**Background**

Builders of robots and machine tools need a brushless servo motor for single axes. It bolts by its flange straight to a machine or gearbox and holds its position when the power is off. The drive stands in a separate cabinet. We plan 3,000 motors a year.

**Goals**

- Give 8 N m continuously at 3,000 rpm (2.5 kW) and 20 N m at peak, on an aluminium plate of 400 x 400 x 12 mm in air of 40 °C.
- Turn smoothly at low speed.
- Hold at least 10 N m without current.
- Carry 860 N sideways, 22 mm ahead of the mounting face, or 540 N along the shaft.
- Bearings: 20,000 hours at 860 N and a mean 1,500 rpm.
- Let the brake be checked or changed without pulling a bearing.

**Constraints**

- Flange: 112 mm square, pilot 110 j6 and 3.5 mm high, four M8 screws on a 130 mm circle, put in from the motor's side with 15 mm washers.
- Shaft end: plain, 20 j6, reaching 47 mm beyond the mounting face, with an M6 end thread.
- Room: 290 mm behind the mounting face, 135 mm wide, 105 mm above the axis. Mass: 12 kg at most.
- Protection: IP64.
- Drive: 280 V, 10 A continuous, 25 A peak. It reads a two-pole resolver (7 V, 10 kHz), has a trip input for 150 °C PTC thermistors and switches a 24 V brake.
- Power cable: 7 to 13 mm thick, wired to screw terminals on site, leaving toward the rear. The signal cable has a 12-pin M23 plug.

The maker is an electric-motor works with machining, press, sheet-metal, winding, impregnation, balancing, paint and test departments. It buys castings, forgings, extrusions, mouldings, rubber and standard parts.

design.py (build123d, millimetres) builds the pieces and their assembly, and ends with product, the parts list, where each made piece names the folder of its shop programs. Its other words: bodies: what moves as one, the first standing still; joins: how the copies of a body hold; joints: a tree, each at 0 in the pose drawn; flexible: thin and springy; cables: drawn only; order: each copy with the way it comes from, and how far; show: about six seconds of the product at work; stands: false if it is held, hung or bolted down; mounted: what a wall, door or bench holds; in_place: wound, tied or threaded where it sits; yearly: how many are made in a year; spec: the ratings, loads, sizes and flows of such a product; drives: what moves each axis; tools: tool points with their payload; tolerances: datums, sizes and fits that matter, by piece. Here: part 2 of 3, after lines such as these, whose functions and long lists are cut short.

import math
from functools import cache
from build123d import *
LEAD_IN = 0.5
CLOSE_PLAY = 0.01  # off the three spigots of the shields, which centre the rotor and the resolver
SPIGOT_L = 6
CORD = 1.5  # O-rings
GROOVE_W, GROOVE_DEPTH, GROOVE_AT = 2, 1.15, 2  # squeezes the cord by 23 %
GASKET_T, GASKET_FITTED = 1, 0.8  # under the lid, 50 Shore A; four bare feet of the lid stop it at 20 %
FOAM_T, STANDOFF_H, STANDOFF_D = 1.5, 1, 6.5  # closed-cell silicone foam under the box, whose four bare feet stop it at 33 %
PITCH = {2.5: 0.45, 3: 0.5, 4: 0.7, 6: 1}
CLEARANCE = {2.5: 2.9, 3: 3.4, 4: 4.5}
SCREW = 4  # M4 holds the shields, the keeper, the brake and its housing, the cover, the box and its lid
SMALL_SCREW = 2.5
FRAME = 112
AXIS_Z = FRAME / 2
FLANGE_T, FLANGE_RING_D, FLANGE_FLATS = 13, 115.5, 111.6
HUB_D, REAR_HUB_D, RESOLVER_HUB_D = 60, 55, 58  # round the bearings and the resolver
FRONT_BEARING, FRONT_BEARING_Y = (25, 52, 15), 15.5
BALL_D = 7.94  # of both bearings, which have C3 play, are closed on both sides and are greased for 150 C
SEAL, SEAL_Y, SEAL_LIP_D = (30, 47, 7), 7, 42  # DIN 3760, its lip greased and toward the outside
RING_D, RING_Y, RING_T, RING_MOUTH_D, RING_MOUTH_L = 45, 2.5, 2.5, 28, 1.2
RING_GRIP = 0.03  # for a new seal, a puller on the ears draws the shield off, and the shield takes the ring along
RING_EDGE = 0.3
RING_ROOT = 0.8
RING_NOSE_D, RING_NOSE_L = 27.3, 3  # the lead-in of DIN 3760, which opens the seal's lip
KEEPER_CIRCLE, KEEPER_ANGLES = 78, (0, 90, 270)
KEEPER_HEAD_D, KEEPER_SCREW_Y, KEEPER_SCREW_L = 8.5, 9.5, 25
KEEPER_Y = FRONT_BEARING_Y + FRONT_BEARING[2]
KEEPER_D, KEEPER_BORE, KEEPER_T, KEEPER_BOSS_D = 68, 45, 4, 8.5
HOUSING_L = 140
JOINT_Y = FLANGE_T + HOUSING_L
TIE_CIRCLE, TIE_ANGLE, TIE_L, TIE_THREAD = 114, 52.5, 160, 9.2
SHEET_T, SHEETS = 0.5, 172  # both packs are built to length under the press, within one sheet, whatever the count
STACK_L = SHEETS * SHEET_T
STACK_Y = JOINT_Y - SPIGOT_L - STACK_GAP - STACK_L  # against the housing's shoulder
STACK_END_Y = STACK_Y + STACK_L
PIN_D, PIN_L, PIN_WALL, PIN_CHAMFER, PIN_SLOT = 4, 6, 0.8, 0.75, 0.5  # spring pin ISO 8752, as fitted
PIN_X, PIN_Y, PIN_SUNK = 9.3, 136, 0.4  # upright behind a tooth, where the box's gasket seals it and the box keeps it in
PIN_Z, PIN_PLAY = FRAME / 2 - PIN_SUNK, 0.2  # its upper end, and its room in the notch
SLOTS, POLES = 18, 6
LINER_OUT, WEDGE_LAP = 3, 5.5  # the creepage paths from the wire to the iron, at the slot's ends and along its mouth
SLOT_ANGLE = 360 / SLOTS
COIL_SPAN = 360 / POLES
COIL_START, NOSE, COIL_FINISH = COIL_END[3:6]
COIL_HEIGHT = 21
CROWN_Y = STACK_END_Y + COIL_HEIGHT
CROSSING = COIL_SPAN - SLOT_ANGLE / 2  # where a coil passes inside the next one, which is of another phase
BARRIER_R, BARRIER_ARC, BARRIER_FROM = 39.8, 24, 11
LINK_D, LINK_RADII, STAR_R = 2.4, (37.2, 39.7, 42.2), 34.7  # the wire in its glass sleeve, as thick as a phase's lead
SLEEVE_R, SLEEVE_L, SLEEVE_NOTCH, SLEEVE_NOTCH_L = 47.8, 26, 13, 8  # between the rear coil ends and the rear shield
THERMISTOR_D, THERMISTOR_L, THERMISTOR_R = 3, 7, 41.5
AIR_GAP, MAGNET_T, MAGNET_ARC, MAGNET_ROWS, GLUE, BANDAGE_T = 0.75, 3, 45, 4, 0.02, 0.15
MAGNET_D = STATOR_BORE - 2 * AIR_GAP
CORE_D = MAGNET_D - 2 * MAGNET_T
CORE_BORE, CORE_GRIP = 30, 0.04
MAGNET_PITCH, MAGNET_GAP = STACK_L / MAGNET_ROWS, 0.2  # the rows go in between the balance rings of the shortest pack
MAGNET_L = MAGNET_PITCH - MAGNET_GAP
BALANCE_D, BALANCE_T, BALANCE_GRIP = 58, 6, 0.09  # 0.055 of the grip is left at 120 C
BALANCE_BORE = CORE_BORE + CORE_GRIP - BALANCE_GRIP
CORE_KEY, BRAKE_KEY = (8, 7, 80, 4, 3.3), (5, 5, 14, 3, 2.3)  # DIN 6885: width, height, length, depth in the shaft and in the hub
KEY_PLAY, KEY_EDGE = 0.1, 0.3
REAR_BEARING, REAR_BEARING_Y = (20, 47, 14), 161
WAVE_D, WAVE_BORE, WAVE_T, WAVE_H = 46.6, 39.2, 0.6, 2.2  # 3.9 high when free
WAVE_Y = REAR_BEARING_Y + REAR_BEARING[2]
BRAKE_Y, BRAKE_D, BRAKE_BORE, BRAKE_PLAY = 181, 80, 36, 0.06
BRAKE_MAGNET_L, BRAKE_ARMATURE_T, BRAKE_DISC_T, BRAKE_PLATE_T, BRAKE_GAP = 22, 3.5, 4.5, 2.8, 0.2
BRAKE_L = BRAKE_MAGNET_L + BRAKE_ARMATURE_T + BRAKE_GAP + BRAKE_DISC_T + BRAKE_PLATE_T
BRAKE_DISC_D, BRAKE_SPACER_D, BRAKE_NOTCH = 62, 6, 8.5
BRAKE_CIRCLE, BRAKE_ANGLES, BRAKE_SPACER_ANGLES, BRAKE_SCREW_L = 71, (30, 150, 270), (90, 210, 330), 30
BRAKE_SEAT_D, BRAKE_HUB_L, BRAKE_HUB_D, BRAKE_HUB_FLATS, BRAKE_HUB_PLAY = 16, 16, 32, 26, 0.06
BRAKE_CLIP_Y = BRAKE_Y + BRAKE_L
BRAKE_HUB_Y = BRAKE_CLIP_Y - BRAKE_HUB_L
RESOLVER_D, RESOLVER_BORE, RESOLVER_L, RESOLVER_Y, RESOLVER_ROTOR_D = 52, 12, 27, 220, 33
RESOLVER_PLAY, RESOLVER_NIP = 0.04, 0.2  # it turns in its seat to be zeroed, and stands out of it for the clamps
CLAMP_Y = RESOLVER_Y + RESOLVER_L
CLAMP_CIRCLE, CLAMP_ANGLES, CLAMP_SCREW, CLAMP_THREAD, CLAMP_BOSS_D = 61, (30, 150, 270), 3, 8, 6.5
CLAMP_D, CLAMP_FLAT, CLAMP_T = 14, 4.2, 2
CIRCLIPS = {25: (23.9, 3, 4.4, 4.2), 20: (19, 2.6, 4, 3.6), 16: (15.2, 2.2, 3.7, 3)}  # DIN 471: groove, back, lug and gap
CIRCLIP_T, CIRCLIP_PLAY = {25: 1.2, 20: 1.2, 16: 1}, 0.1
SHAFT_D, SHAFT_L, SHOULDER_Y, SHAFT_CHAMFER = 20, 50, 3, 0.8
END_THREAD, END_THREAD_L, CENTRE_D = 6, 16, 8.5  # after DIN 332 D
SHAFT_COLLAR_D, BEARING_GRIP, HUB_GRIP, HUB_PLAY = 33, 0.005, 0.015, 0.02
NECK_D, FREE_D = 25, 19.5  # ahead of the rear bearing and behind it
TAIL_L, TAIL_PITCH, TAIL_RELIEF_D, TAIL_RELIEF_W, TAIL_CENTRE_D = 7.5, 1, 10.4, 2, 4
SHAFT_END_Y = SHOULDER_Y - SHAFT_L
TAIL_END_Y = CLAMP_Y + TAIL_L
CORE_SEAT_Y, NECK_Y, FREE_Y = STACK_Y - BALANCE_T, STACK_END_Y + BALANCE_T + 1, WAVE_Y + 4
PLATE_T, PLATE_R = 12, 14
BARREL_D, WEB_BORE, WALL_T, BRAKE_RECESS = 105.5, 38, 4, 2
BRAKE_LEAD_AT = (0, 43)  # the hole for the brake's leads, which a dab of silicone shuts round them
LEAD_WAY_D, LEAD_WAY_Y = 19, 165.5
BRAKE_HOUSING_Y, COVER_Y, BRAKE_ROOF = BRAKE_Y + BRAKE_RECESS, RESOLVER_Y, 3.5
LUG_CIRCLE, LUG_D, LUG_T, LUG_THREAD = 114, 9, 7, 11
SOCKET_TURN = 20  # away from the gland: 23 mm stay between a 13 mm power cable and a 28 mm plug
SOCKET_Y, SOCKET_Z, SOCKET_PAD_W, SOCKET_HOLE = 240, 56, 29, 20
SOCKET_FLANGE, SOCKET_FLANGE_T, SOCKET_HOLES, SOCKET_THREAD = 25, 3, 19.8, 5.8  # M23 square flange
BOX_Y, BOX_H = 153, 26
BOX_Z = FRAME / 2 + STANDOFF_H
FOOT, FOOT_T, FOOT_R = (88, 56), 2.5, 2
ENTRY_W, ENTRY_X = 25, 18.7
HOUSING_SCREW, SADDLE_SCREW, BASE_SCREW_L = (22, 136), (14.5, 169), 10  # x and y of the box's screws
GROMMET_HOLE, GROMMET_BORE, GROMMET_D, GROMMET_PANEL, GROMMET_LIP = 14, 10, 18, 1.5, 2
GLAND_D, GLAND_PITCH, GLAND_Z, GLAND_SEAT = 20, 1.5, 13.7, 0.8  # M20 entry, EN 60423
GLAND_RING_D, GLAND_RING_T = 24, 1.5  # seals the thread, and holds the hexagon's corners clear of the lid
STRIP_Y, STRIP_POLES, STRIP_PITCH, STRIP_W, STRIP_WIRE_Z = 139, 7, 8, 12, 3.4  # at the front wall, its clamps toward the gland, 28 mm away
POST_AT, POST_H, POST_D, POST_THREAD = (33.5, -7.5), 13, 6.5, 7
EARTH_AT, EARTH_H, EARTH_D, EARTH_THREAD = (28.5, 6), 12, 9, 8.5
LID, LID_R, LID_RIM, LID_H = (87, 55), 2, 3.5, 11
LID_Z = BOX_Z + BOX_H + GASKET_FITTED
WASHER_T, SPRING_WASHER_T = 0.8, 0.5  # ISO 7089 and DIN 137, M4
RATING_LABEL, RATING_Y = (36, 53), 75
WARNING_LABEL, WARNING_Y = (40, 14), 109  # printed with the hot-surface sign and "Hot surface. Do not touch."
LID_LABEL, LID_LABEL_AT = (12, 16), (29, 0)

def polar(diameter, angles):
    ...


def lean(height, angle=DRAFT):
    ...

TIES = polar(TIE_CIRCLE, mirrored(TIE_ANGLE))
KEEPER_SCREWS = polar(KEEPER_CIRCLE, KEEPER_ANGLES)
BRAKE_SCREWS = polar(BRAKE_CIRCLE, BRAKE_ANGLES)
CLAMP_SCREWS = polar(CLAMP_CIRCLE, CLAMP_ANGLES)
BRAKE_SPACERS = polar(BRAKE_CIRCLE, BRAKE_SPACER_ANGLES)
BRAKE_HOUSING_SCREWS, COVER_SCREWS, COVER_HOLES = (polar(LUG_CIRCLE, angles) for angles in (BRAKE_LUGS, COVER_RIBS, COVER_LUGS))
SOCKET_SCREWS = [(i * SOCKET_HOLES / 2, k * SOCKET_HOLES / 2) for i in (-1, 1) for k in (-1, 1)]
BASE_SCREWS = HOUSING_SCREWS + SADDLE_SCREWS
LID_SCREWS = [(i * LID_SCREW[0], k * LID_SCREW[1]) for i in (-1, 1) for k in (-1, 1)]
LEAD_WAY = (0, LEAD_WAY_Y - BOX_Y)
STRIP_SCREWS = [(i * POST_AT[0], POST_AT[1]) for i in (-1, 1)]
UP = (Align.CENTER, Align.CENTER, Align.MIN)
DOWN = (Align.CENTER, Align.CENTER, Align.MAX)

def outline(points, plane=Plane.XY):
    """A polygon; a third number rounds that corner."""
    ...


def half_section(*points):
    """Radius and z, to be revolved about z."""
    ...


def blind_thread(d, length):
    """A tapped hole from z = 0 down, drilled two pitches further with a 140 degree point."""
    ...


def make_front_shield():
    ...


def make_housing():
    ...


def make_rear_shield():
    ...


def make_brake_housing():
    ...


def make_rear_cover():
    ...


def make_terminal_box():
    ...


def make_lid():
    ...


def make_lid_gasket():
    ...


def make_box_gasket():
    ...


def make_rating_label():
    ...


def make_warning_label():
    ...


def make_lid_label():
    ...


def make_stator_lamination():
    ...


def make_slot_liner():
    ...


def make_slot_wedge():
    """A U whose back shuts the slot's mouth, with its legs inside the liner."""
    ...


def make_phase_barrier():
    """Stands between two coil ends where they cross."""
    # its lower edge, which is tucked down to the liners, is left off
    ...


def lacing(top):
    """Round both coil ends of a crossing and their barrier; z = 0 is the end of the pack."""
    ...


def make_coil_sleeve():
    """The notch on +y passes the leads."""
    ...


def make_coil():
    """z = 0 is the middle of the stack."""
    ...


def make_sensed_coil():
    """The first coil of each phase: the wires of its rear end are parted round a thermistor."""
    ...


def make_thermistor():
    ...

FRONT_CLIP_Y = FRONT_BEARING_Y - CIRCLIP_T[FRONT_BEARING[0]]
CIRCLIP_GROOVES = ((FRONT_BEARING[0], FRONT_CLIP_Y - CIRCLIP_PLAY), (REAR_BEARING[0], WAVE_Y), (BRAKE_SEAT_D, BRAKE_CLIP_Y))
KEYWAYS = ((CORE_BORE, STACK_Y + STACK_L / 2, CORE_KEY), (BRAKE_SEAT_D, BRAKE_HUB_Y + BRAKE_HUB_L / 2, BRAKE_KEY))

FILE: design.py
SHAFT_STEPS = (  # diameter, from, to
    (SHAFT_D, SHAFT_END_Y, SHOULDER_Y),
    (FRONT_BEARING[0] + BEARING_GRIP, SHOULDER_Y, KEEPER_Y),
    (SHAFT_COLLAR_D, KEEPER_Y, CORE_SEAT_Y),
    (CORE_BORE + CORE_GRIP, CORE_SEAT_Y, NECK_Y),
    (NECK_D, NECK_Y, REAR_BEARING_Y),
    (REAR_BEARING[0] + BEARING_GRIP, REAR_BEARING_Y, FREE_Y),
    (FREE_D, FREE_Y, BRAKE_HUB_Y),
    (BRAKE_SEAT_D + HUB_GRIP, BRAKE_HUB_Y, RESOLVER_Y),
    (RESOLVER_BORE - HUB_PLAY, RESOLVER_Y, TAIL_END_Y),
)


def shaft_chamfer(start):
    """On the free edge of the step that starts there; the rear bearing's seat is chamfered down to the next step."""
    return {SHAFT_END_Y: SHAFT_CHAMFER, REAR_BEARING_Y: (REAR_BEARING[0] + BEARING_GRIP - FREE_D) / 2}.get(start, LEAD_IN)


def make_shaft():
    """z = 0 lies in the mounting face."""
    points = [(0, SHAFT_END_Y)]
    for d, start, end in SHAFT_STEPS:
        r, edge = d / 2, shaft_chamfer(start)
        points += [(r - edge, start), (r, start + edge)] if start <= KEEPER_Y else [(r, start)]
        points += [(r, end - edge), (r - edge, end)] if end >= CORE_SEAT_Y else [(r, end)]
    grooves = [(CIRCLIPS[d][0], y, CIRCLIP_T[d] + CIRCLIP_PLAY) for d, y in CIRCLIP_GROOVES] + [(TAIL_RELIEF_D, CLAMP_Y - TAIL_RELIEF_W, TAIL_RELIEF_W)]
    with BuildPart() as shaft:
        revolve(half_section(*dict.fromkeys((round(r, 4), y) for r, y in points), (0, TAIL_END_Y)), Axis.Z)
        for d, y, width in grooves:
            revolve(half_section((d / 2, y), (SHAFT_COLLAR_D, y), (SHAFT_COLLAR_D, y + width), (d / 2, y + width)), Axis.Z, mode=Mode.SUBTRACT)
        with Locations(Location((0, 0, SHAFT_END_Y), (180, 0, 0))):
            add(blind_thread(END_THREAD, END_THREAD_L), mode=Mode.SUBTRACT)
        for d, y, way in ((CENTRE_D, SHAFT_END_Y, 1), (TAIL_CENTRE_D, TAIL_END_Y, -1)):
            revolve(half_section((0, y), (d / 2, y), (0, y + way * lean(d / 2, 60))), Axis.Z, mode=Mode.SUBTRACT)
        for d, y, (width, height, length, depth, _) in KEYWAYS:
            with BuildSketch(Plane((0, d / 2 - depth, y), x_dir=(0, 0, 1), z_dir=(0, 1, 0))):
                SlotOverall(length, width)
            extrude(amount=height, mode=Mode.SUBTRACT)
    return shaft.part


RING_L = FRONT_CLIP_Y - RING_Y


def make_shaft_ring():
    bore, hub, rim, mouth = (FRONT_BEARING[0] - RING_GRIP) / 2, SEAL[0] / 2, RING_D / 2, RING_MOUTH_D / 2
    with BuildPart() as ring:
        revolve(half_section((mouth, 0), (rim - RING_EDGE, 0), (rim, RING_EDGE), (rim, RING_T), (hub, RING_T, RING_ROOT), (hub, RING_L - RING_NOSE_L), (RING_NOSE_D / 2, RING_L), (bore + LEAD_IN, RING_L), (bore, RING_L - LEAD_IN), (bore, RING_MOUTH_L), (mouth, RING_MOUTH_L)), Axis.Z)
    return ring.part


def make_bearing_keeper():
    with BuildPart() as keeper:
        with BuildSketch() as plate:
            Circle(KEEPER_D / 2)
            for angle in KEEPER_ANGLES:
                with PolarLocations(KEEPER_CIRCLE / 4, 1, angle):
                    SlotCenterToCenter(KEEPER_CIRCLE / 2, 3 * SCREW)
            fillet(plate.vertices().filter_by(lambda v: abs(math.hypot(v.X, v.Y) - KEEPER_D / 2) < 0.01 and v.X > 1 - KEEPER_D / 2), KEEPER_T)
            Circle(KEEPER_BORE / 2, mode=Mode.SUBTRACT)
            with Locations(*KEEPER_SCREWS):
                Circle(SCREW / 2, mode=Mode.SUBTRACT)
        extrude(amount=KEEPER_T)
    return keeper.part


def make_rotor_lamination():
    with BuildPart() as sheet:
        with BuildSketch():
            Circle(CORE_D / 2)
            Circle(CORE_BORE / 2, mode=Mode.SUBTRACT)
            RectangleRounded(CORE_KEY[0] + KEY_PLAY, CORE_BORE / 2 + CORE_KEY[4], KEY_EDGE, align=(Align.CENTER, Align.MIN), mode=Mode.SUBTRACT)
        extrude(amount=SHEET_T)
    return sheet.part


def ring(bore, outside, length, edge=LEAD_IN):
    a, b = bore / 2, outside / 2
    with BuildPart() as part:
        revolve(half_section((a + edge, 0), (b - edge, 0), (b, edge), (b, length - edge), (b - edge, length), (a + edge, length), (a, length - edge), (a, edge)), Axis.Z)
    return part.part


def make_balance_ring():
    # the holes that balance the finished rotor differ from one to the next, and are left out
    return ring(BALANCE_BORE, BALANCE_D, BALANCE_T)


def make_magnet():
    with BuildPart() as magnet:
        revolve(half_section((CORE_D / 2 + GLUE, 0), (MAGNET_D / 2, 0), (MAGNET_D / 2, MAGNET_L), (CORE_D / 2 + GLUE, MAGNET_L)), Axis.Z, MAGNET_ARC)
    return magnet.part


def make_bandage():
    with BuildPart() as tape:
        Cylinder(MAGNET_D / 2 + BANDAGE_T, STACK_L, align=UP)
        Cylinder(MAGNET_D / 2, STACK_L, align=UP, mode=Mode.SUBTRACT)
    return tape.part


def make_resolver_clamp():
    """Half a turn brings its flat to the resolver, which then comes out."""
    with BuildPart() as clamp:
        with BuildSketch() as disc:
            Circle(CLAMP_D / 2)
            with Locations((CLAMP_FLAT, 0)):
                Rectangle(CLAMP_D, CLAMP_D, align=(Align.MIN, Align.CENTER), mode=Mode.SUBTRACT)
            fillet(disc.vertices().group_by(Axis.X)[-1], 1)
            Circle(CLEARANCE[CLAMP_SCREW] / 2, mode=Mode.SUBTRACT)
        extrude(amount=CLAMP_T)
    return clamp.part


# ---------------------------------------------------------------- bought parts, at their catalogue sizes


def socket_screw(length, head=(7, 4, 0.4), key=(3, 2.2)):
    """M4, with the cap head of ISO 4762 unless another is given."""
    with BuildPart() as screw:
        revolve(half_section((0, -length), (SCREW / 2 - 0.45, -length), (SCREW / 2, 0.45 - length), (SCREW / 2, 0), (head[0] / 2, 0), (head[0] / 2, head[1], head[2]), (0, head[1])), Axis.Z)
        with BuildSketch(Plane.XY.offset(head[1])):
            RegularPolygon(key[0] / 2, 6, major_radius=False)
        extrude(amount=-key[1], mode=Mode.SUBTRACT)
    return screw.part


def pan_screw(d, length):
    """ISO 7045, with a cross recess."""
    across, high = {2.5: (5, 2.1), 3: (5.6, 2.4), 4: (8, 3.1)}[d]
    with BuildPart() as screw:
        revolve(half_section((0, -length), (0.39 * d, -length), (d / 2, 0.12 * d - length), (d / 2, 0), (across / 2, 0), (across / 2, high, 0.55 * high), (0, high)), Axis.Z)
        for plane in (Plane.XZ, Plane.YZ):
            extrude(outline([(-0.55 * d, high), (-0.15 * d, 0.25 * high), (0.15 * d, 0.25 * high), (0.55 * d, high)], plane), amount=0.11 * d, both=True, mode=Mode.SUBTRACT)
    return screw.part


def hexagon(across, high):
    with BuildPart() as head:
        revolve(half_section((0, 0), (0.578 * across, 0), (0.578 * across, high - 0.05 * across), (0.49 * across, high), (0, high)), Axis.Z)
        with BuildSketch():
            RegularPolygon(across / 2, 6, major_radius=False)
        extrude(amount=high, mode=Mode.INTERSECT)
    return head.part


def hexagon_screw(length):
    """ISO 4017 M4."""
    with BuildPart() as screw:
        add(hexagon(7, 2.8))
        Cylinder(SCREW / 2, length, align=DOWN)
        chamfer(screw.faces().sort_by(Axis.Z)[0].edges(), 0.45)
    return screw.part


def make_resolver_nut():
    with BuildPart() as nut:
        add(hexagon(18, 6))
        Cylinder(RESOLVER_BORE / 2, 6, align=UP, mode=Mode.SUBTRACT)
    return nut.part


def make_spring_washer():
    return ring(4.3, 9, SPRING_WASHER_T, 0.02)


def make_washer():
    return ring(4.3, 9, WASHER_T, 0.05)


def o_ring(bore):
    with BuildPart() as torus:
        Torus((bore + CORD) / 2, CORD / 2)
    return torus.part


def ball_track(size, d):
    return Pos(0, 0, size[2] / 2) * Solid.make_torus((size[0] + size[1]) / 4, d / 2)


def inner_ring(size):
    with BuildPart() as part:
        add(ring(size[0], size[0] + 8.6, size[2], 0.3))
        add(ball_track(size, BALL_D + 0.1), mode=Mode.SUBTRACT)
    return part.part


def outer_ring(size):
    inside, land, r, width = size[0] / 2 + 4.6, size[1] / 2 - 4, size[1] / 2, size[2]
    with BuildPart() as part:
        revolve(half_section((inside, 0.6), (land, 0.6), (land, 0), (r - 0.3, 0), (r, 0.3), (r, width - 0.3), (r - 0.3, width), (land, width), (land, width - 0.6), (inside, width - 0.6)), Axis.Z)
        add(ball_track(size, BALL_D))
    return part.part


def circlip(d):
    groove, back, lug, gap = CIRCLIPS[d]
    inner, across = groove / 2, gap / 2 + 2
    with BuildPart() as clip:
        with BuildSketch():
            with Locations((0, 0.2 * back)):
                Circle(inner + 0.8 * back)
            with Locations((-across, -0.6 * inner), (across, -0.6 * inner)):
                Rectangle(4, inner + lug, align=(Align.CENTER, Align.MAX))
            Circle(inner + lug, mode=Mode.INTERSECT)
            Circle(inner, mode=Mode.SUBTRACT)
            Rectangle(gap, inner + 2 * lug, align=(Align.CENTER, Align.MAX), mode=Mode.SUBTRACT)
            with Locations(*[(x, -math.sqrt((inner + lug - 2) ** 2 - across**2)) for x in (-across, across)]):
                Circle(1, mode=Mode.SUBTRACT)
        extrude(amount=CIRCLIP_T[d])
    return clip.part


def parallel_key(width, height, length):
    with BuildPart() as key:
        with BuildSketch():
            SlotOverall(length, width)
        extrude(amount=height)
        chamfer(key.edges().group_by(Axis.Z)[0] + key.edges().group_by(Axis.Z)[-1], KEY_EDGE)
    return key.part


def make_stator_pin():
    """z = 0 is its upper end; its slit lies toward -x, in the line of the load."""
    with BuildPart() as pin:
        Cylinder(PIN_D / 2, PIN_L, align=DOWN)
        chamfer(pin.edges().filter_by(GeomType.CIRCLE), PIN_CHAMFER, PIN_WALL / 2, reference=pin.faces().filter_by(GeomType.CYLINDER)[0])
        Cylinder(PIN_D / 2 - PIN_WALL, PIN_L, align=DOWN, mode=Mode.SUBTRACT)
        Box(PIN_D, PIN_SLOT, PIN_L, align=(Align.MAX, Align.CENTER, Align.MAX), mode=Mode.SUBTRACT)
    return pin.part


def make_shaft_seal():
    r, room, w = SEAL[0] / 2, (SEAL[1] - SEAL[0]) / 2, SEAL[2]
    case = [(0.93, 0), (1, 0.1), (1, 0.9), (0.93, 1), (0.76, 1), (0.72, 0.95), (0.72, 0.28)]
    lip = [(0.3, 0.28), (0.25, 0.42), (0.3, 0.56), (0.4, 0.6), (0.4, 0.74), (0.36, 0.88), (0.3, 0.95), (0.23, 0.95), (0, 0.72), (0.205, 0.28), (0.22, 0)]
    with BuildPart() as seal:
        revolve(half_section(*[(r + a * room, b * w) for a, b in case], *[(r + a * w, b * w) for a, b in lip]), Axis.Z)
    return seal.part


def make_wave_washer():
    wave = (WAVE_H - WAVE_T) / 2
    edges = [Edge.make_spline([(*polar(d, [a])[0], wave + wave * math.cos(math.radians(3 * a))) for a in range(0, 360, 10)], periodic=True) for d in (WAVE_BORE, WAVE_D)]
    with BuildPart() as washer:
        extrude(Face.make_surface_from_curves(*edges), amount=WAVE_T, dir=(0, 0, 1))
    return washer.part


def brake_plate(z):
    """The outline of the armature and of the end plate, notched for the heads of the mounting screws."""
    with BuildSketch(Plane.XY.offset(z)) as plate:
        Circle(BRAKE_D / 2 - LEAD_IN)
        Circle(BRAKE_BORE / 2, mode=Mode.SUBTRACT)
        for angle in BRAKE_ANGLES:
            with PolarLocations(BRAKE_CIRCLE / 2 + BRAKE_NOTCH / 2, 1, angle):
                SlotCenterToCenter(BRAKE_NOTCH, BRAKE_NOTCH, mode=Mode.SUBTRACT)
    return plate.sketch


def make_brake_magnet():
    """Coil body, spacers and end plate, which come screwed together; z = 0 is the mounting face."""
    with BuildPart() as body:
        add(ring(BRAKE_BORE, BRAKE_D - BRAKE_PLAY, BRAKE_MAGNET_L, 0.3))
        with Locations(*BRAKE_SPACERS):
            Cylinder(BRAKE_SPACER_D / 2, BRAKE_L, align=UP)
        extrude(brake_plate(BRAKE_L - BRAKE_PLATE_T), amount=BRAKE_PLATE_T)
        with Locations(*BRAKE_SCREWS):
            Cylinder(CLEARANCE[SCREW] / 2, BRAKE_MAGNET_L, align=UP, mode=Mode.SUBTRACT)
    return body.part


def make_brake_armature():
    with BuildPart() as armature:
        extrude(brake_plate(0), amount=BRAKE_ARMATURE_T)
        with Locations(*BRAKE_SPACERS):
            Cylinder(BRAKE_SPACER_D / 2 + 0.05, BRAKE_ARMATURE_T, align=UP, mode=Mode.SUBTRACT)
    return armature.part


def make_brake_disc():
    with BuildPart() as disc:
        with BuildSketch():
            Circle(BRAKE_DISC_D / 2)
            RectangleRounded(BRAKE_HUB_FLATS + BRAKE_HUB_PLAY, BRAKE_HUB_FLATS + BRAKE_HUB_PLAY, 3, mode=Mode.SUBTRACT)
        extrude(amount=BRAKE_DISC_T)
    return disc.part


def make_brake_hub():
    with BuildPart() as hub:
        add(ring(BRAKE_SEAT_D, BRAKE_HUB_D, BRAKE_HUB_L, 0.3))
        Box(BRAKE_HUB_FLATS, BRAKE_HUB_FLATS, BRAKE_HUB_L, align=UP, mode=Mode.INTERSECT)
        chamfer(hub.faces().sort_by(Axis.Z)[-1].outer_wire().edges().filter_by(GeomType.LINE), 0.25)
        Box(BRAKE_KEY[0], BRAKE_SEAT_D / 2 + BRAKE_KEY[4], BRAKE_HUB_L, align=(Align.CENTER, Align.MIN, Align.MIN), mode=Mode.SUBTRACT)
    return hub.part


def make_resolver_stator():
    return ring(RESOLVER_ROTOR_D + 0.6, RESOLVER_D - RESOLVER_PLAY, RESOLVER_L, 0.3)


def make_resolver_rotor():
    return ring(RESOLVER_BORE, RESOLVER_ROTOR_D, RESOLVER_L, 0.3)


SOCKET_PINS = polar(11, range(0, 360, 40)) + polar(4.4, range(90, 450, 120))
SOCKET_TAIL = 11  # to the ends of the solder cups


def make_signal_socket_shell():
    with BuildPart() as shell:
        with BuildSketch():
            RectangleRounded(SOCKET_FLANGE, SOCKET_FLANGE, 2.5)
            with Locations(*SOCKET_SCREWS):
                Circle(CLEARANCE[SMALL_SCREW] / 2 - 0.1, mode=Mode.SUBTRACT)
        extrude(amount=SOCKET_FLANGE_T)
        revolve(half_section((0, -3), (9.9, -3), (9.9, 0), (10.5, 0), (10.5, 10), (11.5, 11), (11.5, 19), (10.5, 20), (0, 20)), Axis.Z)
        revolve(half_section((0, -3), (8, -3), (8, 8), (9.5, 8), (9.5, 20), (0, 20)), Axis.Z, mode=Mode.SUBTRACT)
        with Locations((0, 9.3, 8)):  # the key that clocks the plug
            Box(2, 1.6, 10, align=UP)
    return shell.part


def make_signal_socket_insert():
    with BuildPart() as insert:
        with Locations((0, 0, 3 - SOCKET_TAIL)):
            Cylinder(8, SOCKET_TAIL + 5, align=UP)
        with Locations(*[(x, y, -SOCKET_TAIL) for x, y in SOCKET_PINS]):
            Cylinder(0.6, SOCKET_TAIL + 16, align=UP)
    return insert.part


def make_grommet():
    """z = 0 is the underside of the panel."""
    bore, neck, rim, top, r = GROMMET_BORE / 2, GROMMET_HOLE / 2, GROMMET_D / 2, GROMMET_PANEL + GROMMET_LIP, 0.4 * GROMMET_LIP
    with BuildPart() as grommet:
        revolve(half_section((bore, -GROMMET_LIP, r / 2), (rim, -GROMMET_LIP, r), (rim, 0, r), (neck, 0), (neck, GROMMET_PANEL), (rim, GROMMET_PANEL, r), (rim, top, r), (bore, top, r / 2)), Axis.Z)
    return grommet.part


def make_gland_body():
    r = GLAND_D / 2
    with BuildPart() as body:
        add(hexagon(24, 5.8))
        revolve(half_section((0, -7), (r - 0.7, -7), (r, -6.3), (r, 0.5), (10.25, 0.5), (10.25, 15.8), (0, 15.8)), Axis.Z)
        revolve(half_section((0, -7), (6.9, -7), (6.9, 5.8), (8.45, 5.8), (8.45, 16), (0, 16)), Axis.Z, mode=Mode.SUBTRACT)
    return body.part


def make_gland_ring():
    return ring(GLAND_D, GLAND_RING_D, GLAND_RING_T, 0.05)


def make_gland_seal():
    with BuildPart() as seal:
        revolve(half_section((6.5, 5.8), (8.4, 5.8), (8.4, 16.8), (7.1, 22.3), (6.5, 22.3)), Axis.Z)
    return seal.part


def make_gland_nut():
    with BuildPart() as nut:
        with Locations((0, 0, 6.8)):
            add(hexagon(24, 8.6))
        revolve(half_section((0, 6.8), (11.5, 6.8), (11.5, 24, 4), (0, 24)), Axis.Z)
        revolve(half_section((0, 6), (10.3, 6), (10.3, 16.1), (8.45, 16.9), (7.2, 22.3), (7.2, 25), (0, 25)), Axis.Z, mode=Mode.SUBTRACT)
    return nut.part


STRIP_CELL_H, STRIP_H, STRIP_TUBE, STRIP_BORE, STRIP_EAR_T = 6.4, 13, 4.4, 2.8, 4
STRIP_TAG = (2.8, 0.8, 5)  # under each clamp, for the motor's own lead


def make_terminal_strip_housing():
    """The clamps open toward +y."""
    ear_y = BOX_Y + POST_AT[1] - STRIP_Y
    with BuildPart() as housing:
        Box(STRIP_POLES * STRIP_PITCH, STRIP_W, STRIP_CELL_H, align=UP)
        with GridLocations(STRIP_PITCH, 0, STRIP_POLES, 1):
            Cylinder(3.05, STRIP_H, align=UP)
        with BuildSketch(), Locations((0, ear_y)):
            SlotCenterToCenter(2 * POST_AT[0], POST_D)
            Rectangle(STRIP_POLES * STRIP_PITCH - STRIP_TUBE / 2, 2 * POST_D, mode=Mode.SUBTRACT)
            with GridLocations(2 * POST_AT[0], 0, 2, 1):
                Circle(CLEARANCE[SMALL_SCREW] / 2, mode=Mode.SUBTRACT)
        extrude(amount=STRIP_EAR_T)
        with Locations((0, 0, STRIP_WIRE_Z)), GridLocations(STRIP_PITCH, 0, STRIP_POLES, 1):
            Cylinder(2.1, STRIP_H, align=UP, mode=Mode.SUBTRACT)
            Box(*STRIP_TAG[:2], STRIP_WIRE_Z, align=DOWN, mode=Mode.SUBTRACT)
            with Locations((0, 1, 0)):
                Cylinder(STRIP_TUBE / 2, STRIP_W - 2, rotation=(90, 0, 0), mode=Mode.SUBTRACT)
    return housing.part


def make_terminal_strip_clamps():
    """Brass tubes with their screws and solder tags."""
    with BuildPart() as clamps:
        with Locations((0, 0, STRIP_WIRE_Z)), GridLocations(STRIP_PITCH, 0, STRIP_POLES, 1):
            Cylinder(SMALL_SCREW / 2, 6.5, align=UP)
            with Locations((0, 0, 8.1)):
                Cylinder(2, 1.8, align=DOWN)
                Box(4, 0.8, 1.8, mode=Mode.SUBTRACT)
            Box(*STRIP_TAG[:2], STRIP_WIRE_Z + STRIP_TAG[2], align=DOWN)
            Cylinder(STRIP_TUBE / 2, STRIP_W - 4, rotation=(90, 0, 0))
            Cylinder(STRIP_BORE / 2, STRIP_W, rotation=(90, 0, 0), mode=Mode.SUBTRACT)
    return clamps.part


# ---------------------------------------------------------------- places


def on_axis(y, turn=0):
    return Location(Plane((0, y, AXIS_Z), x_dir=(-1, 0, 0), z_dir=(0, 1, 0))) * Rot(0, 0, turn)


def round_axis(y, points, flip=0):
    return [on_axis(y) * Pos(*p) * Rot(flip, 0, 0) for p in points]


def in_box(z, points=((0, 0),)):
    return [Location((x, BOX_Y + y, AXIS_Z + z)) for x, y in points]


def in_keyway(d, y, key):
    return Location((0, y, AXIS_Z + d / 2 - key[3]), (0, 0, 90))


def at_crossings(rear):
    """On the end of the pack, z away from it, x toward each of the nine crossings."""
    return [on_axis(STACK_END_Y if rear else STACK_Y, turn + CROSSING) * Rot(0 if rear else 180, 0, 0) for turn in COIL_TURNS]


SLOT_TURNS = [90 + k * SLOT_ANGLE for k in range(SLOTS)]
COIL_TURNS = [turn - COIL_SPAN for turn in SLOT_TURNS[::2]]
MAGNET_TURNS = [(row, pole * COIL_SPAN + row * SLOT_ANGLE / MAGNET_ROWS) for row in range(MAGNET_ROWS) for pole in range(POLES)]
PHASES = 3
BARRIER_AT = Location((0, 0, BARRIER_FROM), (0, 0, -BARRIER_ARC / 2))
SOCKET_AT = on_axis(SOCKET_Y, SOCKET_TURN) * Location(Plane((0, SOCKET_Z, 0), x_dir=(-1, 0, 0), z_dir=(0, 1, 0)))
GLAND_AT = Location((-ENTRY_X, BOX_Y + FOOT[1] / 2 - GLAND_SEAT + GLAND_RING_T, AXIS_Z + BOX_Z + GLAND_Z), (-90, 0, 0))
STRIP_AT = Location((0, STRIP_Y, AXIS_Z + BOX_Z + POST_H))
O_RING_AT = GROOVE_AT + GROOVE_W / 2

# ---------------------------------------------------------------- wiring

TAG_Z = AXIS_Z + BOX_Z + POST_H - STRIP_TAG[2] / 3
LINK_Y = CROWN_Y + LINK_D / 2
LEAD_SPOTS = {-3: (-2.9, 1.2), -2: (-1.2, 3), -1: (-0.6, 0.5), 0: (0.9, 3.7), 1: (2.3, 2.9), 2: (2.2, 0.8), 3: (3.4, 1)}  # in the grommet, by pole
RISE, FORWARD, BACK = [0, 0, 1], [0, -1, 0], [0, 1, 0]


def on_circle(angle, radius, y):
    (x, z), = polar(2 * radius, [angle])
    return [-x, y, AXIS_Z + z]


def along_circle(angle, way=1):
    (x, z), = polar(2 * way, [angle + 90])
    return [-x, 0, z]


def round_crown(radius, y, start, end):
    """Points at most 40 degrees apart."""
    steps = math.ceil(abs(end - start) / 40)
    return [(on_circle(a, radius, y), along_circle(a, math.copysign(1, end - start))) for a in (start + (end - start) * k / steps for k in range(steps + 1))]


def wire(d, colour, *stops):
    return {"d": d, "finish": f"{colour} plastic", "through": [["frame", point, way] for point, way in stops]}


def to_terminal(pole):
    """Up through the sleeve's notch and the grommet, and forward along the box's floor to the tag of that pole; 0 is the middle one."""
    x, y = LEAD_SPOTS[pole]
    up = [([x, LEAD_WAY_Y + y, AXIS_Z + z], RISE) for z in (BOX_Z - GROMMET_LIP, BOX_Z + GROMMET_PANEL)]
    return up + [([pole * STRIP_PITCH, STRIP_Y + y, TAG_Z], FORWARD) for y in (STRIP_W / 2, STRIP_TAG[1] / 2)]


def phase_lead(phase, colour):
    side, angle, radius = phase - 1, COIL_TURNS[phase] + COIL_START[0], LINK_RADII[-1] + LINK_D
    start = round_crown(radius, LINK_Y, angle, 90 + 13 * side) if side else [(on_circle(angle, COIL_START[1], LINK_Y), RISE)]
    return wire(LINK_D, colour, *start, *to_terminal(phase - PHASES))


def coil_link(first, last, onto, radius):
    """From the finish of one coil round to another, under the lacing."""
    a, b = COIL_TURNS[first] + COIL_FINISH[0], COIL_TURNS[last] + onto[0]
    run = min(0.45 * (b - a), 25)
    ends = [(on_circle(angle, r, CROWN_Y), along_circle(angle)) for angle, r in ((a, COIL_FINISH[1]), (b, onto[1]))]
    return wire(LINK_D, "yellow", ends[0], *round_crown(radius, LINK_Y, a + run, b - run), ends[1])


def brake_lead(pole, colour):
    """From the rim of the coil body forward through the wall."""
    x, z = 1.6 * (pole - 0.5), AXIS_Z + BRAKE_LEAD_AT[1]
    through = [([x, y, z], FORWARD) for y in (BRAKE_HOUSING_Y + SPIGOT_L, BRAKE_Y - WALL_T)]
    return wire(1.4, colour, ([x, BRAKE_Y + BRAKE_MAGNET_L - SPIGOT_L, AXIS_Z + BRAKE_D / 2], [0, -1, 1]), *through, *to_terminal(pole))


def bead(phase, side):
    """Where a wire leaves the thermistor of that phase, and its angle."""
    angle = COIL_TURNS[phase] + NOSE[0] + 0.8 * side
    return on_circle(angle, THERMISTOR_R, CROWN_Y), angle


def thermistor_link(phase):
    (start, a), (end, b) = bead(phase, 1), bead(phase + 1, -1)
    return wire(1, "yellow", (start, BACK), *round_crown(THERMISTOR_R, LINK_Y + LINK_D, a + 5, b - 5), (end, FORWARD))


def thermistor_lead(phase, pole):
    side = phase - 1
    start, angle = bead(phase, side)
    return wire(1, "white", (start, BACK), *round_crown(THERMISTOR_R + 1.5, LINK_Y + LINK_D + 1, angle - 7 * side, 92 + 9 * side), *to_terminal(pole))


def resolver_lead(k, colour):
    """A third of the way round the hub, so that the cover can be drawn off with its socket wired."""
    pin, start, loop = SOCKET_AT * Pos(*SOCKET_PINS[(2, 1, 3, 4, 0, 5)[k]], -SOCKET_TAIL), 198 + SOCKET_TURN + 5 * k, RESOLVER_HUB_D / 2 + 9
    over_hub = [(on_circle(start, RESOLVER_D / 2 - 4, CLAMP_Y), BACK), (on_circle(start, RESOLVER_HUB_D / 2 + 1, CLAMP_Y + 5), along_circle(start - 90)), (on_circle(start, loop, CLAMP_Y - 1), FORWARD)]
    round_hub = [(on_circle(angle + SOCKET_TURN, loop, SOCKET_Y + 2 - 1.6 * k), along_circle(angle + SOCKET_TURN, -1)) for angle in (180, 150, 115)]
    return wire(0.9, colour, *over_hub, *round_hub, (list(pin.position), along_circle(SOCKET_TURN)))


if __name__ == "__main__":
    stator_sheet, rotor_sheet, liner, wedge, magnet = make_stator_lamination(), make_rotor_lamination(), make_slot_liner(), make_slot_wedge(), make_magnet()
    coil, sensed_coil, thermistor, barrier, front_lacing, rear_lacing = make_coil(), make_sensed_coil(), make_thermistor(), make_phase_barrier(), lacing(COIL_HEIGHT), lacing(COIL_HEIGHT + LINK_D)
    balance_ring, clamp, washer, spring_washer = make_balance_ring(), make_resolver_clamp(), make_washer(), make_spring_washer()
    assembly = Compound(children=[
        on_axis(FLANGE_T) * make_housing(),  # Housing-1
        on_axis(0) * make_front_shield(),  # Front shield-1
        on_axis(JOINT_Y) * make_rear_shield(),  # Rear shield-1
        on_axis(BRAKE_HOUSING_Y) * make_brake_housing(),  # Brake housing-1

        on_axis(COVER_Y, SOCKET_TURN) * make_rear_cover(),  # Rear cover-1
        in_box(BOX_Z)[0] * make_terminal_box(),  # Terminal box-1
        in_box(LID_Z)[0] * make_lid(),  # Lid-1
        in_box(BOX_Z - (STANDOFF_H + FOAM_T) / 2)[0] * make_box_gasket(),  # Box gasket-1
        in_box(LID_Z - (GASKET_FITTED + GASKET_T) / 2)[0] * make_lid_gasket(),  # Lid gasket-1
        Location((0, RATING_Y, FRAME)) * make_rating_label(),  # Rating label-1
        Location((0, WARNING_Y, FRAME)) * make_warning_label(),  # Warning label-1
        in_box(LID_Z + LID_H, [LID_LABEL_AT])[0] * make_lid_label(),  # Lid label-1
        *[on_axis(STACK_Y + k * SHEET_T, SLOT_TURNS[0]) * stator_sheet for k in range(SHEETS)],  # Stator lamination
        *[on_axis(STACK_Y - LINER_OUT, turn) * liner for turn in SLOT_TURNS],  # Slot liner
        *[on_axis(STACK_Y - LINER_OUT, turn) * wedge for turn in SLOT_TURNS],  # Slot wedge
        *[on_axis(STACK_Y + STACK_L / 2, turn) * sensed_coil for turn in COIL_TURNS[:PHASES]],  # Sensed coil
        *[on_axis(STACK_Y + STACK_L / 2, turn) * coil for turn in COIL_TURNS[PHASES:]],  # Coil
        *[on_axis(CROWN_Y - THERMISTOR_L, turn + NOSE[0]) * Pos(THERMISTOR_R, 0) * thermistor for turn in COIL_TURNS[:PHASES]],  # Thermistor
        *[place * BARRIER_AT * barrier for place in at_crossings(rear=False) + at_crossings(rear=True)],  # Phase barrier
        *[place * front_lacing for place in at_crossings(rear=False)],  # Front lacing
        *[place * rear_lacing for place in at_crossings(rear=True)],  # Rear lacing
        on_axis(STACK_END_Y) * make_coil_sleeve(),  # Coil sleeve-1
        Location((PIN_X, PIN_Y, AXIS_Z + PIN_Z)) * make_stator_pin(),  # Stator pin-1
        on_axis(0) * make_shaft(),  # Shaft-1
        on_axis(RING_Y) * make_shaft_ring(),  # Shaft ring-1
        *[on_axis(y) * balance_ring for y in (CORE_SEAT_Y, STACK_END_Y)],  # Balance ring
        *[on_axis(STACK_Y + k * SHEET_T) * rotor_sheet for k in range(SHEETS)],  # Rotor lamination
        *[on_axis(STACK_Y + row * MAGNET_PITCH + MAGNET_GAP / 2, turn) * magnet for row, turn in MAGNET_TURNS],  # Magnet
        on_axis(STACK_Y) * make_bandage(),  # Bandage-1
        in_keyway(*KEYWAYS[0]) * parallel_key(*CORE_KEY[:3]),  # Core key-1
        in_keyway(*KEYWAYS[1]) * parallel_key(*BRAKE_KEY[:3]),  # Brake key-1
        on_axis(FRONT_BEARING_Y) * inner_ring(FRONT_BEARING),  # Front bearing inner-1
        on_axis(FRONT_BEARING_Y) * outer_ring(FRONT_BEARING),  # Front bearing outer-1
        on_axis(REAR_BEARING_Y) * inner_ring(REAR_BEARING),  # Rear bearing inner-1
        on_axis(REAR_BEARING_Y) * outer_ring(REAR_BEARING),  # Rear bearing outer-1
        on_axis(FRONT_CLIP_Y) * circlip(FRONT_BEARING[0]),  # Circlip-1
        on_axis(WAVE_Y) * circlip(REAR_BEARING[0]),  # Rear circlip-1
        on_axis(BRAKE_CLIP_Y) * circlip(BRAKE_SEAT_D),  # Brake circlip-1
        on_axis(WAVE_Y) * make_wave_washer(),  # Wave washer-1
        on_axis(KEEPER_Y) * make_bearing_keeper(),  # Bearing keeper-1
        on_axis(SEAL_Y + SEAL[2]) * Rot(180, 0, 0) * make_shaft_seal(),  # Shaft seal-1
        on_axis(BRAKE_Y) * make_brake_magnet(),  # Brake magnet-1
        on_axis(BRAKE_Y + BRAKE_MAGNET_L) * make_brake_armature(),  # Brake armature-1
        on_axis(BRAKE_Y + BRAKE_MAGNET_L + BRAKE_ARMATURE_T + BRAKE_GAP / 2) * make_brake_disc(),  # Brake disc-1
        on_axis(BRAKE_HUB_Y) * make_brake_hub(),  # Brake hub-1
        on_axis(RESOLVER_Y) * make_resolver_stator(),  # Resolver stator-1
        on_axis(RESOLVER_Y) * make_resolver_rotor(),  # Resolver rotor-1
        on_axis(CLAMP_Y) * make_resolver_nut(),  # Resolver nut-1
        *[on_axis(CLAMP_Y, turn) * Pos(CLAMP_CIRCLE / 2, 0) * clamp for turn in CLAMP_ANGLES],  # Resolver clamp
        on_axis(FLANGE_T + O_RING_AT) * o_ring(101),  # Front O-ring-1
        on_axis(JOINT_Y - O_RING_AT) * o_ring(103),  # Rear O-ring-1
        *[on_axis(y + O_RING_AT) * o_ring(95) for y in (BRAKE_HOUSING_Y, COVER_Y)],  # Cover O-ring
        *[place * pan_screw(SCREW, KEEPER_SCREW_L) for place in round_axis(KEEPER_SCREW_Y, KEEPER_SCREWS, 180)],  # Keeper screw
        *[place * socket_screw(TIE_L) for place in round_axis(JOINT_Y + PLATE_T, TIES)],  # Tie screw
        *[place * socket_screw(BRAKE_SCREW_L) for place in round_axis(BRAKE_Y + BRAKE_MAGNET_L, BRAKE_SCREWS)],  # Brake screw
        *[place * socket_screw(16) for place in round_axis(BRAKE_HOUSING_Y + LUG_T, BRAKE_HOUSING_SCREWS) + round_axis(COVER_Y + LUG_T, COVER_SCREWS)],  # Cover screw
        *[place * pan_screw(CLAMP_SCREW, 8) for place in round_axis(CLAMP_Y + CLAMP_T, CLAMP_SCREWS)],  # Clamp screw
        SOCKET_AT * make_signal_socket_shell(),  # Signal socket shell-1
        SOCKET_AT * make_signal_socket_insert(),  # Signal socket insert-1
        *[SOCKET_AT * Pos(x, y, SOCKET_FLANGE_T) * pan_screw(SMALL_SCREW, 8) for x, y in SOCKET_SCREWS],  # Socket screw
        *[place * socket_screw(BASE_SCREW_L, (7.6, 2.2, 1.9), (2.5, 1.3)) for place in in_box(BOX_Z + FOOT_T, BASE_SCREWS)],  # Box screw
        in_box(BOX_Z, [LEAD_WAY])[0] * make_grommet(),  # Grommet-1
        STRIP_AT * make_terminal_strip_housing(),  # Terminal strip housing-1
        STRIP_AT * make_terminal_strip_clamps(),  # Terminal strip clamps-1
        *[place * pan_screw(SMALL_SCREW, 10) for place in in_box(BOX_Z + POST_H + STRIP_EAR_T, STRIP_SCREWS)],  # Strip screw
        in_box(BOX_Z + EARTH_H, [EARTH_AT])[0] * washer,  # Earth washer-1
        in_box(BOX_Z + EARTH_H + WASHER_T, [EARTH_AT])[0] * spring_washer,  # Earth spring washer-1
        in_box(BOX_Z + EARTH_H + WASHER_T + SPRING_WASHER_T, [EARTH_AT])[0] * pan_screw(SCREW, 8),  # Earth screw-1
        GLAND_AT * make_gland_body(),  # Gland body-1
        GLAND_AT * Pos(0, 0, -GLAND_RING_T) * make_gland_ring(),  # Gland ring-1
        GLAND_AT * make_gland_seal(),  # Gland seal-1
        GLAND_AT * make_gland_nut(),  # Gland nut-1
        *[place * washer for place in in_box(LID_Z + LID_RIM, LID_SCREWS)],  # Lid washer
        *[place * spring_washer for place in in_box(LID_Z + LID_RIM + WASHER_T, LID_SCREWS)],  # Lid spring washer
        *[place * hexagon_screw(14) for place in in_box(LID_Z + LID_RIM + WASHER_T + SPRING_WASHER_T, LID_SCREWS)],  # Lid screw
    ])


def copies(piece, count):
    return [f"{piece}-{k + 1}" for k in range(count)]


def put(names, way, travel):
    return {"put": [names] if isinstance(names, str) else names, "from": way, "travel": travel}


def one_by_one(names, way, travel):
    return [put(name, way, travel) for name in names]


def made(name, material, finish, **more):
    return {name: {"folder": name.lower().replace(" ", "_"), "material": material, "finish": finish, **more}}


def tapped(d, points, start, end, pitch=None, male=False):
    return [{"male": male, "d": d, "pitch": pitch or PITCH[d], "from": [x, y, start], "to": [x, y, end]} for x, y in points]


def fit(d, z, size):
    """A round face on a piece's own axis."""
    return {"at": [0, 0, z], "d": d, "size": size}


def spigot_fits(bore, face, way):
    """The lands on both sides of the O-ring."""
    return [fit(bore - CLOSE_PLAY, face + way * (O_RING_AT + side * GROOVE_W), "js6") for side in (-1, 1)]


BLACK = "#202022 paint"
PILOT_J6 = [-0.009, 0.013]  # IEC 60072
SHAFT_END_J6 = [-0.004, 0.009]  # IEC 60072
BEARING_K5 = [round(limit - BEARING_GRIP, 3) for limit in (0.002, 0.011)]
STATOR_SHEETS, ROTOR_SHEETS = copies("Stator lamination", SHEETS), copies("Rotor lamination", SHEETS)
LINERS, WEDGES, MAGNETS = copies("Slot liner", SLOTS), copies("Slot wedge", SLOTS), copies("Magnet", POLES * MAGNET_ROWS)
COILS, THERMISTORS = copies("Sensed coil", PHASES) + copies("Coil", len(COIL_TURNS) - PHASES), copies("Thermistor", PHASES)
BARRIERS, LACINGS = copies("Phase barrier", 2 * len(COILS)), copies("Front lacing", len(COILS)) + copies("Rear lacing", len(COILS))
CIRCLIP_COPIES, COVER_SCREW_COPIES = ["Circlip-1", "Rear circlip-1", "Brake circlip-1"], copies("Cover screw", 8)
DMD = "#efe9d2 plastic"
WIRE = "enamelled copper winding wire 1.25 mm, grade 2, class F: 34 turns, wound in"
TAPE = "polyester lacing tape 2 x 0.2, class F"
BRAKE = "spring-applied holding brake 12 N m, 24 V 16 W, 80 x 33, gap set by its maker"
RESOLVER = "frameless resolver size 21, 2 poles, 7 V 10 kHz, bore 12, 52 x 27"
SOCKET = "M23 signal socket, 12 pins, square flange with seal, 125 V 7 A, IP67"
STRIP = "terminal strip, 7 poles, screw clamp and solder tag, 2.5 mm2, 450 V, 24 A"
GLAND = "brass cable gland M20 x 1.5, cable 7 to 13 mm, IP68, with sealing ring"
LONG_WAY = TAIL_END_Y - SHAFT_END_Y

product = {
    "name": "Brushless servo motor, flange 110/130, 8 N m, with brake and resolver",
    "yearly": 3000,
    "pieces": {
        **made("Housing", "aluminium 6063-T6", BLACK),
        **made("Front shield", "aluminium A380", BLACK),
        **made("Rear shield", "aluminium A380", BLACK),
        **made("Brake housing", "aluminium A380", BLACK),
        **made("Rear cover", "aluminium A380", BLACK),
        **made("Terminal box", "aluminium A380", BLACK),
        **made("Lid", "aluminium A380", BLACK),
        **made("Box gasket", "foam", "black rubber"),
        **made("Lid gasket", "rubber NBR", "black rubber"),
        **made("Rating label", "PET", "white plastic"),
        **made("Warning label", "PET", "#e8853a plastic"),
        **made("Lid label", "PET", "#e6dc9c plastic"),
        **made("Stator lamination", "electrical steel M400-50A", "grey steel"),
        **made("Rotor lamination", "electrical steel M400-50A", "grey steel"),
        **made("Slot liner", "PET", DMD),
        **made("Slot wedge", "PET", DMD, flexible=True),
        **made("Phase barrier", "PET", DMD),
        **made("Coil sleeve", "PET", DMD),
        **made("Shaft", "steel C45", "bright steel"),
        **made("Shaft ring", "stainless steel 420", "bright steel"),
        **made("Balance ring", "aluminium 6061-T6", "aluminium"),
        **made("Bearing keeper", "structural steel S355", "zinc steel"),
        **made("Resolver clamp", "stainless steel 304", "stainless steel"),
        "Coil": {"bought": f"{WIRE} and varnished", "material": "copper", "finish": "copper", "grams": 124},
        "Sensed coil": {"bought": f"{WIRE}, parted round a thermistor and varnished", "material": "copper", "finish": "copper", "grams": 124},
        "Thermistor": {"bought": "PTC thermistor 150 C, 2.5 V, one bead of a triplet DIN 44082", "material": "ceramic in a sleeve", "finish": "blue plastic", "grams": 0.3},
        "Front lacing": {"bought": f"{TAPE}, a stitch round two coils", "material": "polyester fabric", "finish": "white plastic", "grams": 0.03},
        "Rear lacing": {"bought": f"{TAPE}, a stitch round two coils and the links", "material": "polyester fabric", "finish": "white plastic", "grams": 0.03},
        "Stator pin": {"bought": "slotted spring pin ISO 8752 4 x 6, heavy duty, 11.24 kN", "material": "spring steel", "finish": "oiled spring steel", "grams": 0.3},
        "Magnet": {"bought": "sintered NdFeB N38UH arc magnet, 60.5 x 54.5 x 21.3, 45 degrees", "material": "neodymium", "finish": "nickel", "grams": 10.8},
        "Bandage": {"bought": "glass banding tape, resin-impregnated, 0.15 x 10", "material": "glass fibre", "finish": "#cfc59a plastic", "grams": 4.5},
        "Core key": {"bought": "parallel key DIN6885 A 8 x 7 x 80, steel C45", "material": "steel C45", "finish": "bright steel", "grams": 34},
        "Brake key": {"bought": "parallel key DIN6885 A 5 x 5 x 14, steel C45", "material": "steel C45", "finish": "bright steel", "grams": 2.5},
        "Front bearing inner": {"bought": "BEARING 6205", "grams": 42},
        "Front bearing outer": {"bought": "BEARING 6205", "grams": 88},
        "Rear bearing inner": {"bought": "BEARING 6204", "grams": 33},
        "Rear bearing outer": {"bought": "BEARING 6204", "grams": 73},
        "Circlip": {"bought": "shaft circlip DIN 471 25 x 1.2, groove 23.9 x 1.3", "material": "spring steel", "finish": "blackened spring steel", "grams": 1.8, "flexible": True},
        "Rear circlip": {"bought": "shaft circlip DIN 471 20 x 1.2, groove 19 x 1.3", "material": "spring steel", "finish": "blackened spring steel", "grams": 1.3, "flexible": True},
        "Brake circlip": {"bought": "shaft circlip DIN 471 16 x 1, groove 15.2 x 1.1", "material": "spring steel", "finish": "blackened spring steel", "grams": 0.7, "flexible": True},
        "Wave washer": {"bought": "wave spring washer for bearing 6204, 46.6 x 39.2 x 0.6, 90 N", "material": "spring steel", "finish": "bright steel", "grams": 2.3, "flexible": True},
        "Shaft seal": {"bought": "rotary shaft seal 30 x 47 x 7, type A, fkm", "material": "rubber FKM", "finish": "black rubber", "grams": 15.8},
        "Brake magnet": {"bought": BRAKE, "material": "steel, copper", "finish": "zinc steel", "grams": 720},
        "Brake armature": {"bought": BRAKE, "material": "steel", "finish": "nitrided grey steel", "grams": 95},
        "Brake disc": {"bought": BRAKE, "material": "friction lining", "finish": "#5a4a3c plastic", "grams": 22},
        "Brake hub": {"bought": "square hub of the brake, 26 across flats, bore 16 H7, keyway 5", "material": "steel", "finish": "bright steel", "grams": 55},
        "Resolver stator": {"bought": RESOLVER, "material": "iron, copper", "finish": "stainless steel", "grams": 190},
        "Resolver rotor": {"bought": RESOLVER, "material": "iron, copper", "finish": "grey steel", "grams": 110},
        "Resolver nut": {"bought": "ISO4035 M12x1"},
        "Front O-ring": {"bought": "ORING 101x1.5", "material": "rubber FKM"},
        "Rear O-ring": {"bought": "ORING 103x1.5", "material": "rubber FKM"},
        "Cover O-ring": {"bought": "ORING 95x1.5", "material": "rubber FKM"},
        "Keeper screw": {"bought": "self-sealing pan head screw M4 x 25, cross recess, head as ISO 7045", "material": "steel", "finish": "blackened steel", "grams": 3.2, "threads": tapped(SCREW, [(0, 0)], 0, -KEEPER_SCREW_L, male=True)},
        "Tie screw": {"bought": "through bolt M4 x 160, socket head, grade 12.9", "material": "steel", "finish": "blackened steel", "grams": 16.8, "threads": tapped(SCREW, [(0, 0)], 5 * SCREW - TIE_L, -TIE_L, male=True)},
        "Brake screw": {"bought": "ISO4762 M4x30"},
        "Cover screw": {"bought": "ISO4762 M4x16", "finish": "blackened steel"},
        "Clamp screw": {"bought": "ISO7045 M3x8"},
        "Signal socket shell": {"bought": SOCKET, "material": "brass, nickel plated", "finish": "nickel", "grams": 30},
        "Signal socket insert": {"bought": SOCKET, "material": "pa66, brass pins", "finish": "black plastic", "grams": 7},
        "Socket screw": {"bought": "ISO7045 M2.5x8"},
        "Box screw": {"bought": "ISO7380 M4x10"},
        "Grommet": {"bought": "silicone grommet for a 14 mm hole, 14 x 10, 1.5 mm panel, 180 C", "material": "silicone", "finish": "black rubber", "grams": 1, "flexible": True},
        "Terminal strip housing": {"bought": STRIP, "material": "melamine", "finish": "white plastic", "grams": 6.1},
        "Terminal strip clamps": {"bought": STRIP, "material": "brass", "finish": "brass", "grams": 9.4},
        "Strip screw": {"bought": "ISO7045 M2.5x10"},
        "Earth washer": {"bought": "ISO7089 M4", "finish": "brass"},
        "Earth spring washer": {"bought": "DIN137 M4"},
        "Earth screw": {"bought": "ISO7045 M4x8", "finish": "brass"},
        "Gland body": {"bought": GLAND, "material": "brass", "finish": "nickel", "grams": 27.6, "threads": tapped(GLAND_D, [(0, 0)], 0, -7, GLAND_PITCH, True)},
        "Gland ring": {"bought": GLAND, "material": "PTFE", "finish": "white plastic", "grams": 0.4},
        "Gland seal": {"bought": GLAND, "material": "rubber", "finish": "black rubber", "grams": 1.5},
        "Gland nut": {"bought": GLAND, "material": "brass", "finish": "nickel", "grams": 18},
        "Lid washer": {"bought": "ISO7089 M4", "finish": "#b5ad92 zinc steel"},
        "Lid spring washer": {"bought": "DIN137 M4", "finish": "#b5ad92 zinc steel"},
        "Lid screw": {"bought": "ISO4017 M4x14", "finish": "#b5ad92 zinc steel"},
    },
    "bodies": {
        "frame": ["Housing-1"],
        "rotor": ["Shaft-1", "Shaft ring-1", *copies("Balance ring", 2), *ROTOR_SHEETS, *MAGNETS, "Bandage-1", "Core key-1", "Brake key-1", "Front bearing inner-1", "Rear bearing inner-1", *CIRCLIP_COPIES, "Brake hub-1", "Brake disc-1", "Resolver rotor-1", "Resolver nut-1"],
    },
    "joins": [
        *[[a, b, "glue"] for pack in (STATOR_SHEETS, ROTOR_SHEETS) for a, b in zip(pack, pack[1:])],  # bonding varnish
        *[[sheet, "Housing-1", "press"] for sheet in STATOR_SHEETS],  # shrunk in
        ["Stator pin-1", "Housing-1", "press"],
        *[[liner, STATOR_SHEETS[0], "glue"] for liner in LINERS],  # the varnish bonds each liner to all the sheets
        *[[coil, part[2 * k - back], "glue"] for k, coil in enumerate(COILS) for part in (LINERS, WEDGES) for back in (0, SLOTS // POLES)],
        *[[thermistor, coil, "glue"] for thermistor, coil in zip(THERMISTORS, COILS)],
        *[[barrier, coil, "glue"] for barrier, coil in zip(BARRIERS, 2 * COILS)],
        *[[stitch, coil, "tie"] for stitch, coil in zip(LACINGS, 2 * COILS)],
        ["Coil sleeve-1", STATOR_SHEETS[-1], "glue"],
        *[[part, "Shaft-1", "press"] for part in ["Shaft ring-1", "Front bearing inner-1", "Rear bearing inner-1", "Brake hub-1", *copies("Balance ring", 2), *ROTOR_SHEETS]],
        *[[name, ROTOR_SHEETS[(2 * row + 1) * SHEETS // MAGNET_ROWS // 2], "glue"] for name, (row, _) in zip(MAGNETS, MAGNET_TURNS)],  # each is glued to all 43 sheets under it
        *[["Bandage-1", name, "glue"] for name in MAGNETS],
        *[[clip, "Shaft-1", "snap"] for clip in CIRCLIP_COPIES],
        ["Shaft seal-1", "Front shield-1", "press"],
        ["Rating label-1", "Housing-1", "glue"],
        ["Warning label-1", "Housing-1", "glue"],
        ["Lid label-1", "Lid-1", "glue"],
        # The resolver nut and all screws but those of the lid and the earth, which have spring washers, are set in thread-locking compound
    ],
    "joints": [{"name": "shaft", "type": "hinge", "on": "frame", "moves": "rotor", "at": [0, 0, AXIS_Z], "axis": [0, 1, 0]}],
    "drives": [{"joint": "shaft", "by": [COILS[0], MAGNETS[0]], "rated": 8, "peak": 20, "speed": 18000, "brake": True}],
    "tools": [{"on": "Shaft-1", "at": [0, SHAFT_END_Y + SHAFT_L / 2, AXIS_Z], "payload_kg": 87}],
    # The drive and its stop circuit stand in a cabinet; its cables end at the gland and at the signal socket.
    # Motor: 3 x 280 V, 8.3 A, 21 A peak, from the drive's output stage to terminals U, V, W, and by leads of 1.5 mm2 to three coils in series a phase, in star.
    # A phase has 102 turns and 0.7 ohm when hot. With the magnets at 100 C and 0.3 N m of drag, 8.3 A give 8 N m at the shaft and 21 A give 20;
    # the cold motor makes 196 V between phases at 3,000 rpm. The rating holds on an aluminium plate 400 x 400 x 12 in air of 40 C, with 250 W of losses.
    # Brake: 24 V, 0.7 A, from the drive's brake output to terminals 1 and 2; without current its springs hold, so the stop button closes it as it cuts the drive.
    # Thermistors: one in each phase, in series; 7.5 V, 2 mA at most, from the drive's trip input to terminals 3 and 4.
    # Resolver: 7 V, 10 kHz, 50 mA of excitation, and sine and cosine back to the drive, by six leads to the signal socket.
    # Earth: the power cable's earth lug goes under the earth screw; the box's bare feet carry it to housing and rear shield,
    # its bare rim to the lid's bare feet, and bare joint faces to the other castings.
    # Protection: the drive has the fuses and the current limit, and trips on the thermistors.
    "cables": [
        *[phase_lead(phase, colour) for phase, colour in enumerate(("black", "brown", "grey"))],
        *[coil_link(k, k + PHASES, COIL_START, LINK_RADII[k % PHASES]) for k in range(2 * PHASES)],
        *[coil_link(k, k + 1, COIL_FINISH, STAR_R) for k in (6, 7)],
        brake_lead(0, "red"),
        brake_lead(1, "blue"),
        thermistor_lead(0, 2),
        *[thermistor_link(phase) for phase in range(PHASES - 1)],
        thermistor_lead(2, 3),
        *[resolver_lead(k, colour) for k, colour in enumerate(("red", "black", "yellow", "blue", "white", "orange"))],
    ],
    "order": [
        {"put": ["Housing-1"]},
        {"group": "stator", "steps": [
            {"put": STATOR_SHEETS[:1]},
            *one_by_one(STATOR_SHEETS[1:], BACK, 5),
            put(LINERS, BACK, STACK_L + 10),
            *[{"put": [name], "in_place": "wound"} for name in COILS],
            put(WEDGES, BACK, STACK_L + COIL_HEIGHT + 10),
            put(BARRIERS[: len(COILS)], FORWARD, 20),
            put(BARRIERS[len(COILS) :], BACK, 20),
            put(THERMISTORS, BACK, 15),
            *[{"put": [name], "in_place": "tied"} for name in LACINGS],
            put("Coil sleeve-1", BACK, SLEEVE_L + 10),
        ]},
        put("@stator", BACK, HOUSING_L),  # into the heated housing, up to the shoulder, its leads toward the top and its notch on a guide in the pin's hole
        put("Stator pin-1", RISE, 20),  # once the housing is cold, with a punch that stops on it
        {"group": "rotor pack", "steps": [
            {"put": ROTOR_SHEETS[:1]},
            *one_by_one(ROTOR_SHEETS[1:], BACK, 5),
        ]},
        {"group": "front end", "steps": [
            {"put": ["Front shield-1"]},
            put("Shaft seal-1", BACK, 40),
            put("Front O-ring-1", BACK, 30),
        ]},
